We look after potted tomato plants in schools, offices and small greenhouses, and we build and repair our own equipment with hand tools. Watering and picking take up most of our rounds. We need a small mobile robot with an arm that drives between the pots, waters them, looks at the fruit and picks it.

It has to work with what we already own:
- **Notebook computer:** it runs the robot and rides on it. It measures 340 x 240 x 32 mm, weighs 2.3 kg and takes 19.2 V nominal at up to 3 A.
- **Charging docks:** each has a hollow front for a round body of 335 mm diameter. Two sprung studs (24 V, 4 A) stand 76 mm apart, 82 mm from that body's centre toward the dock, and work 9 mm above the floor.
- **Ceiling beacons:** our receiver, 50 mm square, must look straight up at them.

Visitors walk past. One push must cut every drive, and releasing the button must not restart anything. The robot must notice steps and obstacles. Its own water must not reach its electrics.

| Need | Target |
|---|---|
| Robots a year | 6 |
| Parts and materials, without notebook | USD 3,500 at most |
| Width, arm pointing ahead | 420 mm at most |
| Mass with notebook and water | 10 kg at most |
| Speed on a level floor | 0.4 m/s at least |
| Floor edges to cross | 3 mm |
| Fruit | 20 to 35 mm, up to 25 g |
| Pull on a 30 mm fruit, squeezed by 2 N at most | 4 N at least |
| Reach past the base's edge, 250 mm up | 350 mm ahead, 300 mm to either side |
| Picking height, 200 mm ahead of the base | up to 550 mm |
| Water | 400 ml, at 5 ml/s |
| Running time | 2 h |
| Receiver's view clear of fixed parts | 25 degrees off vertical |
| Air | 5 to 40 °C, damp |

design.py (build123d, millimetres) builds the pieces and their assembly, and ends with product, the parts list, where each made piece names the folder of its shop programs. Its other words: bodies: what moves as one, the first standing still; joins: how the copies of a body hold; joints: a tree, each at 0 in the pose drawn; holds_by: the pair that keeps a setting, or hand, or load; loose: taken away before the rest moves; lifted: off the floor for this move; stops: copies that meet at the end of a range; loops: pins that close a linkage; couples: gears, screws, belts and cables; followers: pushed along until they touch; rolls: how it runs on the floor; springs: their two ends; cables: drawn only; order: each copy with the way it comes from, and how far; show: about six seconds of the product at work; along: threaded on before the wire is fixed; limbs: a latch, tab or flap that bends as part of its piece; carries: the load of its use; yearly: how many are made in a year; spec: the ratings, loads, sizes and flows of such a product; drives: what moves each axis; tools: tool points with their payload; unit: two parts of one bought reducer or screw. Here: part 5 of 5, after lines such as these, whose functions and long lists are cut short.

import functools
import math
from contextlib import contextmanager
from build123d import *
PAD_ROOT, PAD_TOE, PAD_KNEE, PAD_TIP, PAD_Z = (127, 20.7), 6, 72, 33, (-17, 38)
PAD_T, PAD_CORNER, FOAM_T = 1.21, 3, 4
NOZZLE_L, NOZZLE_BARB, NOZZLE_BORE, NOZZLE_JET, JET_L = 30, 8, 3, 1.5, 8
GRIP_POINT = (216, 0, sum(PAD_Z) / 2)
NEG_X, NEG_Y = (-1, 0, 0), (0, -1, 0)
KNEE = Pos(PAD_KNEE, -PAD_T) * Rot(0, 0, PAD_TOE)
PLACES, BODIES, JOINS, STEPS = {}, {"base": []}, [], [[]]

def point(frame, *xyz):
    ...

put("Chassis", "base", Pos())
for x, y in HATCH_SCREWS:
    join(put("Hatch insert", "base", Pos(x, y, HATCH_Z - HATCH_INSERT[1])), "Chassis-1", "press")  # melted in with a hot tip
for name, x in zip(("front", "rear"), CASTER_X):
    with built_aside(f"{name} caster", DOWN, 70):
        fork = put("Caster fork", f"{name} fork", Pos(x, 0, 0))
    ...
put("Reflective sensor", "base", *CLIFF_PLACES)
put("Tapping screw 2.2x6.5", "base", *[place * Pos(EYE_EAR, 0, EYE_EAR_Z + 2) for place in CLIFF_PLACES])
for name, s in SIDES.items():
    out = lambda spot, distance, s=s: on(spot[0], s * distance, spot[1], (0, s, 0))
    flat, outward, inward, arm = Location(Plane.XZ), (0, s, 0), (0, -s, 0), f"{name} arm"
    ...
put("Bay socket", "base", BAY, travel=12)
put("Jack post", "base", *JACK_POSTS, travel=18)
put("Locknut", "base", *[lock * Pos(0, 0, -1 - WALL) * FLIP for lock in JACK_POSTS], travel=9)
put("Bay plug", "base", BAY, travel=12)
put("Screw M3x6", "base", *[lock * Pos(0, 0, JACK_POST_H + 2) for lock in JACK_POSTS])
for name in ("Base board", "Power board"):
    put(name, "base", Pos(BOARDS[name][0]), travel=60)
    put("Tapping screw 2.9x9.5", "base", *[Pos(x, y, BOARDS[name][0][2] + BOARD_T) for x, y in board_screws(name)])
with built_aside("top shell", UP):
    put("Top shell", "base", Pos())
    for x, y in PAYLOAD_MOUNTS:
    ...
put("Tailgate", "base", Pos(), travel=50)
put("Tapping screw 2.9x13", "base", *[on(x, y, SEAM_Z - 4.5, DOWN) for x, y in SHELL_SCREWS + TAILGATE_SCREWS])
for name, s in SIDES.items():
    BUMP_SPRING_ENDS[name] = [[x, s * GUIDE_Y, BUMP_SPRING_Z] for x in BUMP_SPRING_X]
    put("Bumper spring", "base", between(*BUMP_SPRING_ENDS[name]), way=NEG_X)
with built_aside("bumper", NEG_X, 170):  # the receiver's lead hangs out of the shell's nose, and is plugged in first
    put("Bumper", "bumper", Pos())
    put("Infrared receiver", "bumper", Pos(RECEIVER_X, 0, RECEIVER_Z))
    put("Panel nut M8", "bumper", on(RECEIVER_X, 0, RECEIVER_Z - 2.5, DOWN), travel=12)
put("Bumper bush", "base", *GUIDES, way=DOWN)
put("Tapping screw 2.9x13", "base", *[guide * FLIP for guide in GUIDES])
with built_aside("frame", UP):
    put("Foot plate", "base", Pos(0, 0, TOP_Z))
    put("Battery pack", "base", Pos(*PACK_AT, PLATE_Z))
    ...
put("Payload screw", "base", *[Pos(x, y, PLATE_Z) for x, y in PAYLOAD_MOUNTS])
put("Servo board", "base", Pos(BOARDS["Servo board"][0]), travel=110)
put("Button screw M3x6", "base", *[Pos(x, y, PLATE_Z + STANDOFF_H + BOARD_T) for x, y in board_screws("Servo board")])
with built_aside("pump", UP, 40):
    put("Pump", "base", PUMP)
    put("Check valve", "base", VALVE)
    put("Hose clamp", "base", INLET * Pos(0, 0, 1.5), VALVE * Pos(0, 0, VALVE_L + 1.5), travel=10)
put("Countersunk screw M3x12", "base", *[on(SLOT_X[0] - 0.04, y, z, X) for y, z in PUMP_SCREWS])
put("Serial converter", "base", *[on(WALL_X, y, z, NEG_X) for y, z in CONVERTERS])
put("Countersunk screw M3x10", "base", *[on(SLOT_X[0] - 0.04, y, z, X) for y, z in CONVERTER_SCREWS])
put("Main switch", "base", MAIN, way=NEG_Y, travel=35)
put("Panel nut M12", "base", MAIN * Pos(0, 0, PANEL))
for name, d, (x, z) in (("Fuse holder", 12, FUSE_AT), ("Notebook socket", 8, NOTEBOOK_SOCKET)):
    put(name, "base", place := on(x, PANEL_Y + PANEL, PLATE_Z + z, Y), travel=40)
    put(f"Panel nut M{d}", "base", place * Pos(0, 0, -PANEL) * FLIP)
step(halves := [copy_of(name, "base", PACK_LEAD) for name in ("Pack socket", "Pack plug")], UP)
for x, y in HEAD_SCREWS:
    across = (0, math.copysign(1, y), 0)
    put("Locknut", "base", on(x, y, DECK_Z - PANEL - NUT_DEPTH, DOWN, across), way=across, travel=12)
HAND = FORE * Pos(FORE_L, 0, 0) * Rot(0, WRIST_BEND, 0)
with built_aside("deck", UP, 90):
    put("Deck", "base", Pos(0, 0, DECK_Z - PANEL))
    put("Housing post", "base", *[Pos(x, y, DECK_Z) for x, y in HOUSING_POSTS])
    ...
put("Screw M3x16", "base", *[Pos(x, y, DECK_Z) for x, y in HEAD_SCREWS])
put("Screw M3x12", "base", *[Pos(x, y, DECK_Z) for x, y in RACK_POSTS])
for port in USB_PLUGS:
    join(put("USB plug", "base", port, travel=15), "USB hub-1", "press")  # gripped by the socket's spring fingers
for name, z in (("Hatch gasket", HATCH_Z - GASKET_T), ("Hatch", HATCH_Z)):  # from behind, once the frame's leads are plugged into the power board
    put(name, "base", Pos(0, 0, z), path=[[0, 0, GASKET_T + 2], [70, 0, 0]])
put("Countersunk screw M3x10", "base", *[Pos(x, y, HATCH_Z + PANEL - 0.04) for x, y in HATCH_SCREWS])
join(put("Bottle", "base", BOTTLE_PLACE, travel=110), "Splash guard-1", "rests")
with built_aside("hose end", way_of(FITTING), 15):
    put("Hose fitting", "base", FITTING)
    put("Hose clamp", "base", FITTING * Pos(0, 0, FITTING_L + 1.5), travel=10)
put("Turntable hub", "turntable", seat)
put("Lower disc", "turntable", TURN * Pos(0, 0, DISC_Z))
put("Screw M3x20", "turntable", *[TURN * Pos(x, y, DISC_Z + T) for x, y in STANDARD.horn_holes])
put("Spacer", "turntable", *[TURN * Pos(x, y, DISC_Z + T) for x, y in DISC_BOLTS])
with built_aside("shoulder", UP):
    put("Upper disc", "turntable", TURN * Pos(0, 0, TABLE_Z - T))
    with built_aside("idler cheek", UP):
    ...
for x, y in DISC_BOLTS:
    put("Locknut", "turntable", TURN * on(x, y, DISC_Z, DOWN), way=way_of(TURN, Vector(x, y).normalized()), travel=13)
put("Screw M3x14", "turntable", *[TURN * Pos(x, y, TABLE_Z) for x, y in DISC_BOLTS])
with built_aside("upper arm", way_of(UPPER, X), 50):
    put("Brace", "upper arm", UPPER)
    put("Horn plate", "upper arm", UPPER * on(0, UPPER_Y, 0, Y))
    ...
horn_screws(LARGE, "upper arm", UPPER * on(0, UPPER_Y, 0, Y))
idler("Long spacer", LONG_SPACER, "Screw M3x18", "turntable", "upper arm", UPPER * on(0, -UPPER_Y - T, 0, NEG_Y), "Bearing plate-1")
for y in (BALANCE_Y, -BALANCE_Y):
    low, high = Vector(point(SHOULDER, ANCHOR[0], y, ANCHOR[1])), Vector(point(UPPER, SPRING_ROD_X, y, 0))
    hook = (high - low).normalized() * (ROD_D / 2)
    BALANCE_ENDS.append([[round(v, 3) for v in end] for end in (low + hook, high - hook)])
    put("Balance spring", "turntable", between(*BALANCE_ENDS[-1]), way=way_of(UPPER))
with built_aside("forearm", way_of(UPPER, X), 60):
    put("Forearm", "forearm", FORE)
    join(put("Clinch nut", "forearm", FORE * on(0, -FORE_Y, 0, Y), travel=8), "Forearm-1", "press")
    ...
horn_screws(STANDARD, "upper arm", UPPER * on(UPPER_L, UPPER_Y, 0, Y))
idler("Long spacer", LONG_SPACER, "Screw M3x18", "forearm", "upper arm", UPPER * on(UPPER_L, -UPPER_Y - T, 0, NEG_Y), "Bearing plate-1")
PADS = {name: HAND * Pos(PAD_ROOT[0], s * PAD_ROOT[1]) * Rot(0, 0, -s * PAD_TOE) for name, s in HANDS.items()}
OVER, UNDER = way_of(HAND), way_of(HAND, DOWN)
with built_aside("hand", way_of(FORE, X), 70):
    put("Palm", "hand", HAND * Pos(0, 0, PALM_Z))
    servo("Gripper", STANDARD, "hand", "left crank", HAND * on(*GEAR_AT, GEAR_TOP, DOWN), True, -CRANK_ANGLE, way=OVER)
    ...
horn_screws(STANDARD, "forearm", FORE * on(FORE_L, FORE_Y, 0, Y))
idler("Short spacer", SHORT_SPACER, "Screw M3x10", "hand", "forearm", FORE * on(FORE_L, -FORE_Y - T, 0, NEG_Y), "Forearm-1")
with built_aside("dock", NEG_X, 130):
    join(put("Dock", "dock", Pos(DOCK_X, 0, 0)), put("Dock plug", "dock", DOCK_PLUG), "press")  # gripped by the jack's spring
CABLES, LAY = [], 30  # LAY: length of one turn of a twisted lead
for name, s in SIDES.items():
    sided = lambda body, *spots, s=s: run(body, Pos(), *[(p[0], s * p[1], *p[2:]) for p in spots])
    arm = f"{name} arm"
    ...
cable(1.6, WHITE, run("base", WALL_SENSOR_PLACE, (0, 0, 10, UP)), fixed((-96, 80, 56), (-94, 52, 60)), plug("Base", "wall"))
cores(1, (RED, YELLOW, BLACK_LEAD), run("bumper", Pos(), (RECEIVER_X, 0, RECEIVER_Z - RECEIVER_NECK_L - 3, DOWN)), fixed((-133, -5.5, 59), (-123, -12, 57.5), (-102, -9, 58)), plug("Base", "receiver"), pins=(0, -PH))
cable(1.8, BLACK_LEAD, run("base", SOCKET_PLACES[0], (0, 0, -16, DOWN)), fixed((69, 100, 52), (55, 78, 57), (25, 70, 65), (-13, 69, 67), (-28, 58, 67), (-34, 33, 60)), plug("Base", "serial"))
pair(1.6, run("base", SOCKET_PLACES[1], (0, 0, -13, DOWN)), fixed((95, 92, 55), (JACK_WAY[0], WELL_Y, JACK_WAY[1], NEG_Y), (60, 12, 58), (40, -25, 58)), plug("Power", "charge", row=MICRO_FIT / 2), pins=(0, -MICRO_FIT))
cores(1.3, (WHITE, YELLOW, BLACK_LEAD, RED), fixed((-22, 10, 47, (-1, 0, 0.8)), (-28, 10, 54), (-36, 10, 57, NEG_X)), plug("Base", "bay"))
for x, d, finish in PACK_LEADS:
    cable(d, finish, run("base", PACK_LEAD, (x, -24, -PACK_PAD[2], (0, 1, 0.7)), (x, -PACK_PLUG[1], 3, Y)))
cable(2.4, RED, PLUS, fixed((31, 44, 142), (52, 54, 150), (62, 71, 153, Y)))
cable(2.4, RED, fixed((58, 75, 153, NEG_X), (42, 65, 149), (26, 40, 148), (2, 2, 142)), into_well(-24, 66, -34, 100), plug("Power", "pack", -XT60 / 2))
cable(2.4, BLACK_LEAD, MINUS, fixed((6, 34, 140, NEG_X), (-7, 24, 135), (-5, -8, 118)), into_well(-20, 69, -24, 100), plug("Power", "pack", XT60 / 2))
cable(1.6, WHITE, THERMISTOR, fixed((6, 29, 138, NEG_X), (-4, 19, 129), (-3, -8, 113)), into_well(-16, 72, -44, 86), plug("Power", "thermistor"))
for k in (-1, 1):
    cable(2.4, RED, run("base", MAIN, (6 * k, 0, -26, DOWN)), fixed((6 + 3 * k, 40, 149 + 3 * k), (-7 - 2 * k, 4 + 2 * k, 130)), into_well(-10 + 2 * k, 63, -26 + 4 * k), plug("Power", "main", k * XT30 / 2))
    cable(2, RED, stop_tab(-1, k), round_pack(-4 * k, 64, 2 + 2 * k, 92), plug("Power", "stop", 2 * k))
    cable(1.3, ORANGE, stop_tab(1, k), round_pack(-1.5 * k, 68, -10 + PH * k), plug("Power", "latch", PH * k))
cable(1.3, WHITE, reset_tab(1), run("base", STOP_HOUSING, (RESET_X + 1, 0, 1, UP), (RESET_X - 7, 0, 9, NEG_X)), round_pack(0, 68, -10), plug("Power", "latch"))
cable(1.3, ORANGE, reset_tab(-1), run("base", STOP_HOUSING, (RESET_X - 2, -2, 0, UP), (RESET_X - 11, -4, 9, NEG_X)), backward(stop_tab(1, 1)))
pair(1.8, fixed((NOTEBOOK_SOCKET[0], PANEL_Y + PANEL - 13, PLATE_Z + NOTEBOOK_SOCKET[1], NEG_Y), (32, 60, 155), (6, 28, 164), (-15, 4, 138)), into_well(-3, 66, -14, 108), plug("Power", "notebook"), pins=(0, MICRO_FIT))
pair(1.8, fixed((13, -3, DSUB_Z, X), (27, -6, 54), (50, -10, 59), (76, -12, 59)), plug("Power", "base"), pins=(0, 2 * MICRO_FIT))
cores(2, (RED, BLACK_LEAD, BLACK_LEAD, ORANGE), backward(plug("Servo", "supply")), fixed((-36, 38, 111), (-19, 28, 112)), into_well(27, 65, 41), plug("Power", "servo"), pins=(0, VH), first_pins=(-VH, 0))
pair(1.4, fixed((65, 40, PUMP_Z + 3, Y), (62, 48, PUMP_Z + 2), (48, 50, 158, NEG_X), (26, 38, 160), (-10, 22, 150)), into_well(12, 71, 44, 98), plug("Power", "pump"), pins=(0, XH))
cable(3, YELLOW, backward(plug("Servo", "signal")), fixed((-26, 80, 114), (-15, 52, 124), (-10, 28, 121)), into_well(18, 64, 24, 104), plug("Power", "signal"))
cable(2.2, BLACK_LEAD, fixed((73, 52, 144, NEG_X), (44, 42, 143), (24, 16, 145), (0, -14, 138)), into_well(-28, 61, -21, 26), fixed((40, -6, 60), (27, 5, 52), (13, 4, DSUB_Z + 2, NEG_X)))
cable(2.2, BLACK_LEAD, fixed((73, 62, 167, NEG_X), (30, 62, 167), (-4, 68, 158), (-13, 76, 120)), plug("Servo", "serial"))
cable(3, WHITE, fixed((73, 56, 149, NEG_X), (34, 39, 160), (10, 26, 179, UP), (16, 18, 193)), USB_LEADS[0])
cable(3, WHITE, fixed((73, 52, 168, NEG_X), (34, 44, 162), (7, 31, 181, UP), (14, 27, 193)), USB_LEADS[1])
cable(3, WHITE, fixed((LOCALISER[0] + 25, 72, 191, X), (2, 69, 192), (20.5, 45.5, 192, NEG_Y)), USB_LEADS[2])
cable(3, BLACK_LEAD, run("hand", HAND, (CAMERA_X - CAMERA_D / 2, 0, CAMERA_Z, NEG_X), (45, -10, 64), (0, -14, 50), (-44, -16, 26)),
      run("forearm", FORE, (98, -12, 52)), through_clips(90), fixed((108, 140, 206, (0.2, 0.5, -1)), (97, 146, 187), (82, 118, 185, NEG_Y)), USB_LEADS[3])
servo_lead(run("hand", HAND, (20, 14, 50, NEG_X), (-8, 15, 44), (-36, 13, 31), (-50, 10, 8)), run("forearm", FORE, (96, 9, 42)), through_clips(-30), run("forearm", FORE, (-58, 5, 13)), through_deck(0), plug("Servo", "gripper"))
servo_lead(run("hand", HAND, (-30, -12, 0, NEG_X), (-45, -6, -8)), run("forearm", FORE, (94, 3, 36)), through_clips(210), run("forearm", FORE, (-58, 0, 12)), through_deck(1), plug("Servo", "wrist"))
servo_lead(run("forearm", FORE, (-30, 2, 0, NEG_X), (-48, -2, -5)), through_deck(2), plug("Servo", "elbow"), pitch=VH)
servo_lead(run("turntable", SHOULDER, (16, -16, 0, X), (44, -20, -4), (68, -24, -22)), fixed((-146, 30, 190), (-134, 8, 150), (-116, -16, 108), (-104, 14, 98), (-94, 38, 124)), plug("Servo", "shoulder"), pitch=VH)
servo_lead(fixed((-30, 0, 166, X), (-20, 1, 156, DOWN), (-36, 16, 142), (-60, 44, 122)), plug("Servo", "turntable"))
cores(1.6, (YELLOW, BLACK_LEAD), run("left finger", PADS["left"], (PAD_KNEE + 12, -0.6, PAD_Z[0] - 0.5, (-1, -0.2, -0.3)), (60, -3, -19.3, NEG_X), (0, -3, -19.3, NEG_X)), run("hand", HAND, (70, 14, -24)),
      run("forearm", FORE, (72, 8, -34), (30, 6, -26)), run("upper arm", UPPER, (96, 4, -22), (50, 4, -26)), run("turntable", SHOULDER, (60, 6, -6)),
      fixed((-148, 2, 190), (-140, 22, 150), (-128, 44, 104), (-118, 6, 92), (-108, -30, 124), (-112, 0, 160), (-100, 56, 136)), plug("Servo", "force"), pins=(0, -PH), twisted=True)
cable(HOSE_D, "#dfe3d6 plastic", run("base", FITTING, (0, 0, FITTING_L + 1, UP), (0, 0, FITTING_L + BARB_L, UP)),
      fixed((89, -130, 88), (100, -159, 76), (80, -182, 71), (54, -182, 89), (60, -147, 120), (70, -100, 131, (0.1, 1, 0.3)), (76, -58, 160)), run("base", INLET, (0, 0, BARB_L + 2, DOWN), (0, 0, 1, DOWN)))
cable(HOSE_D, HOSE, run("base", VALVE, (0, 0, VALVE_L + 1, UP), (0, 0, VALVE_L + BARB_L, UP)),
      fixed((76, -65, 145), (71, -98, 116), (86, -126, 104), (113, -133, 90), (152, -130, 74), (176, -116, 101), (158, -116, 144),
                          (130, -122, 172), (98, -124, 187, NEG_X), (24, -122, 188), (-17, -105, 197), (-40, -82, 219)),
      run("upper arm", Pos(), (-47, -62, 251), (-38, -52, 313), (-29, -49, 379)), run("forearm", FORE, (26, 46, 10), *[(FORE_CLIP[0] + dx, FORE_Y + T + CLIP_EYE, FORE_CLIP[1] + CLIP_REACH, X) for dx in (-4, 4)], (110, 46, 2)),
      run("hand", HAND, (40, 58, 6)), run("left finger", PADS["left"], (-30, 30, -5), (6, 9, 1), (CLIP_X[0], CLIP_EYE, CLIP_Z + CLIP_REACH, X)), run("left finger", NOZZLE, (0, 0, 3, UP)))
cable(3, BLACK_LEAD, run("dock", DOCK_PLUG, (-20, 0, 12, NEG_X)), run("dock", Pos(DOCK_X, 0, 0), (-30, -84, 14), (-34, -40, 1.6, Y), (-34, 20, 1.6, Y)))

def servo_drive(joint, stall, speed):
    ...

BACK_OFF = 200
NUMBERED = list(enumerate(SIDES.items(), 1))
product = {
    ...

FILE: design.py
    "rolls": {"along": list(NEG_X), "wheels": [*[[f"{name} wheel", f"Tyre-{k}"] for k, (name, _) in NUMBERED], ["front roller", "Caster roller-1"], ["rear roller", "Caster roller-2"]]},
    "drives": [
        servo_drive("turntable", 0.5, 330), servo_drive("shoulder", 2.4, 430), servo_drive("elbow", 2.35, 400), servo_drive("wrist", 0.9, 300), servo_drive("gripper", 0.35, 315),
        # 8 mN m rated and 15 at the bridge's current limit, through 75:1 at 72 %
        *[{"joint": f"{name} wheel", "by": [f"Motor can-{k}", f"Motor rotor-{k}"], "rated": 0.43, "peak": 0.8, "speed": 880, "brake": False} for k, (name, _) in NUMBERED],
    ],
    # One cherry tomato. At full reach it loads the wrist with 0.36 N m, the elbow with 0.84 and the shoulder with 1.8, of which its springs take 1.1.
    "tools": [{"on": "Tip cup-1", "at": point(HAND, *GRIP_POINT), "payload_kg": 0.025}],
    "cables": CABLES,
    "order": STEPS[0],
    "carries": [{"on": ["Hatch-1"], "newtons": 23}, {"on": ["Foot plate-1"], "newtons": 5}],  # the notebook, and a full bottle
    "show": [
        {"move": {"roll": -BACK_OFF, "undock": BACK_OFF, "shoulder": -15, "wrist": -40}, "seconds": 1},
        {"move": {"turntable": 50, "shoulder": 25, "elbow": -25, "wrist": -75, "gripper": 55}, "seconds": 1.2},
        {"move": {"shoulder": 45, "elbow": -45, "wrist": -90}, "seconds": 0.7},
        {"move": {"gripper": 0}, "seconds": 0.5},
        {"move": {"turntable": -45, "shoulder": 5, "elbow": 10, "wrist": -30}, "seconds": 1.3},
        {"move": {"gripper": 40}, "seconds": 0.4},
        {"move": {"roll": 0, "undock": 0, "turntable": 0, "shoulder": 0, "elbow": 0, "wrist": 0, "gripper": 0}, "seconds": 1.3},
    ],
    "spec": {"grams": 5800, "volts": 19.2,
             "loads": [{"on": "Left pad-1", "newtons": 5.2, "way": OVER, "at": point(PADS["left"] * KNEE, PAD_TIP - 2, PAD_T / 2, GRIP_POINT[2])}],  # the wrist stalled, with one fingertip on a pot's rim
             "flows": [{"of": "water", "bar": 0.5, "in": point(NOZZLE, 0, 0, 1), "out": point(NOZZLE, 0, 0, NOZZLE_L - 1), "bore": NOZZLE_JET}]},
}
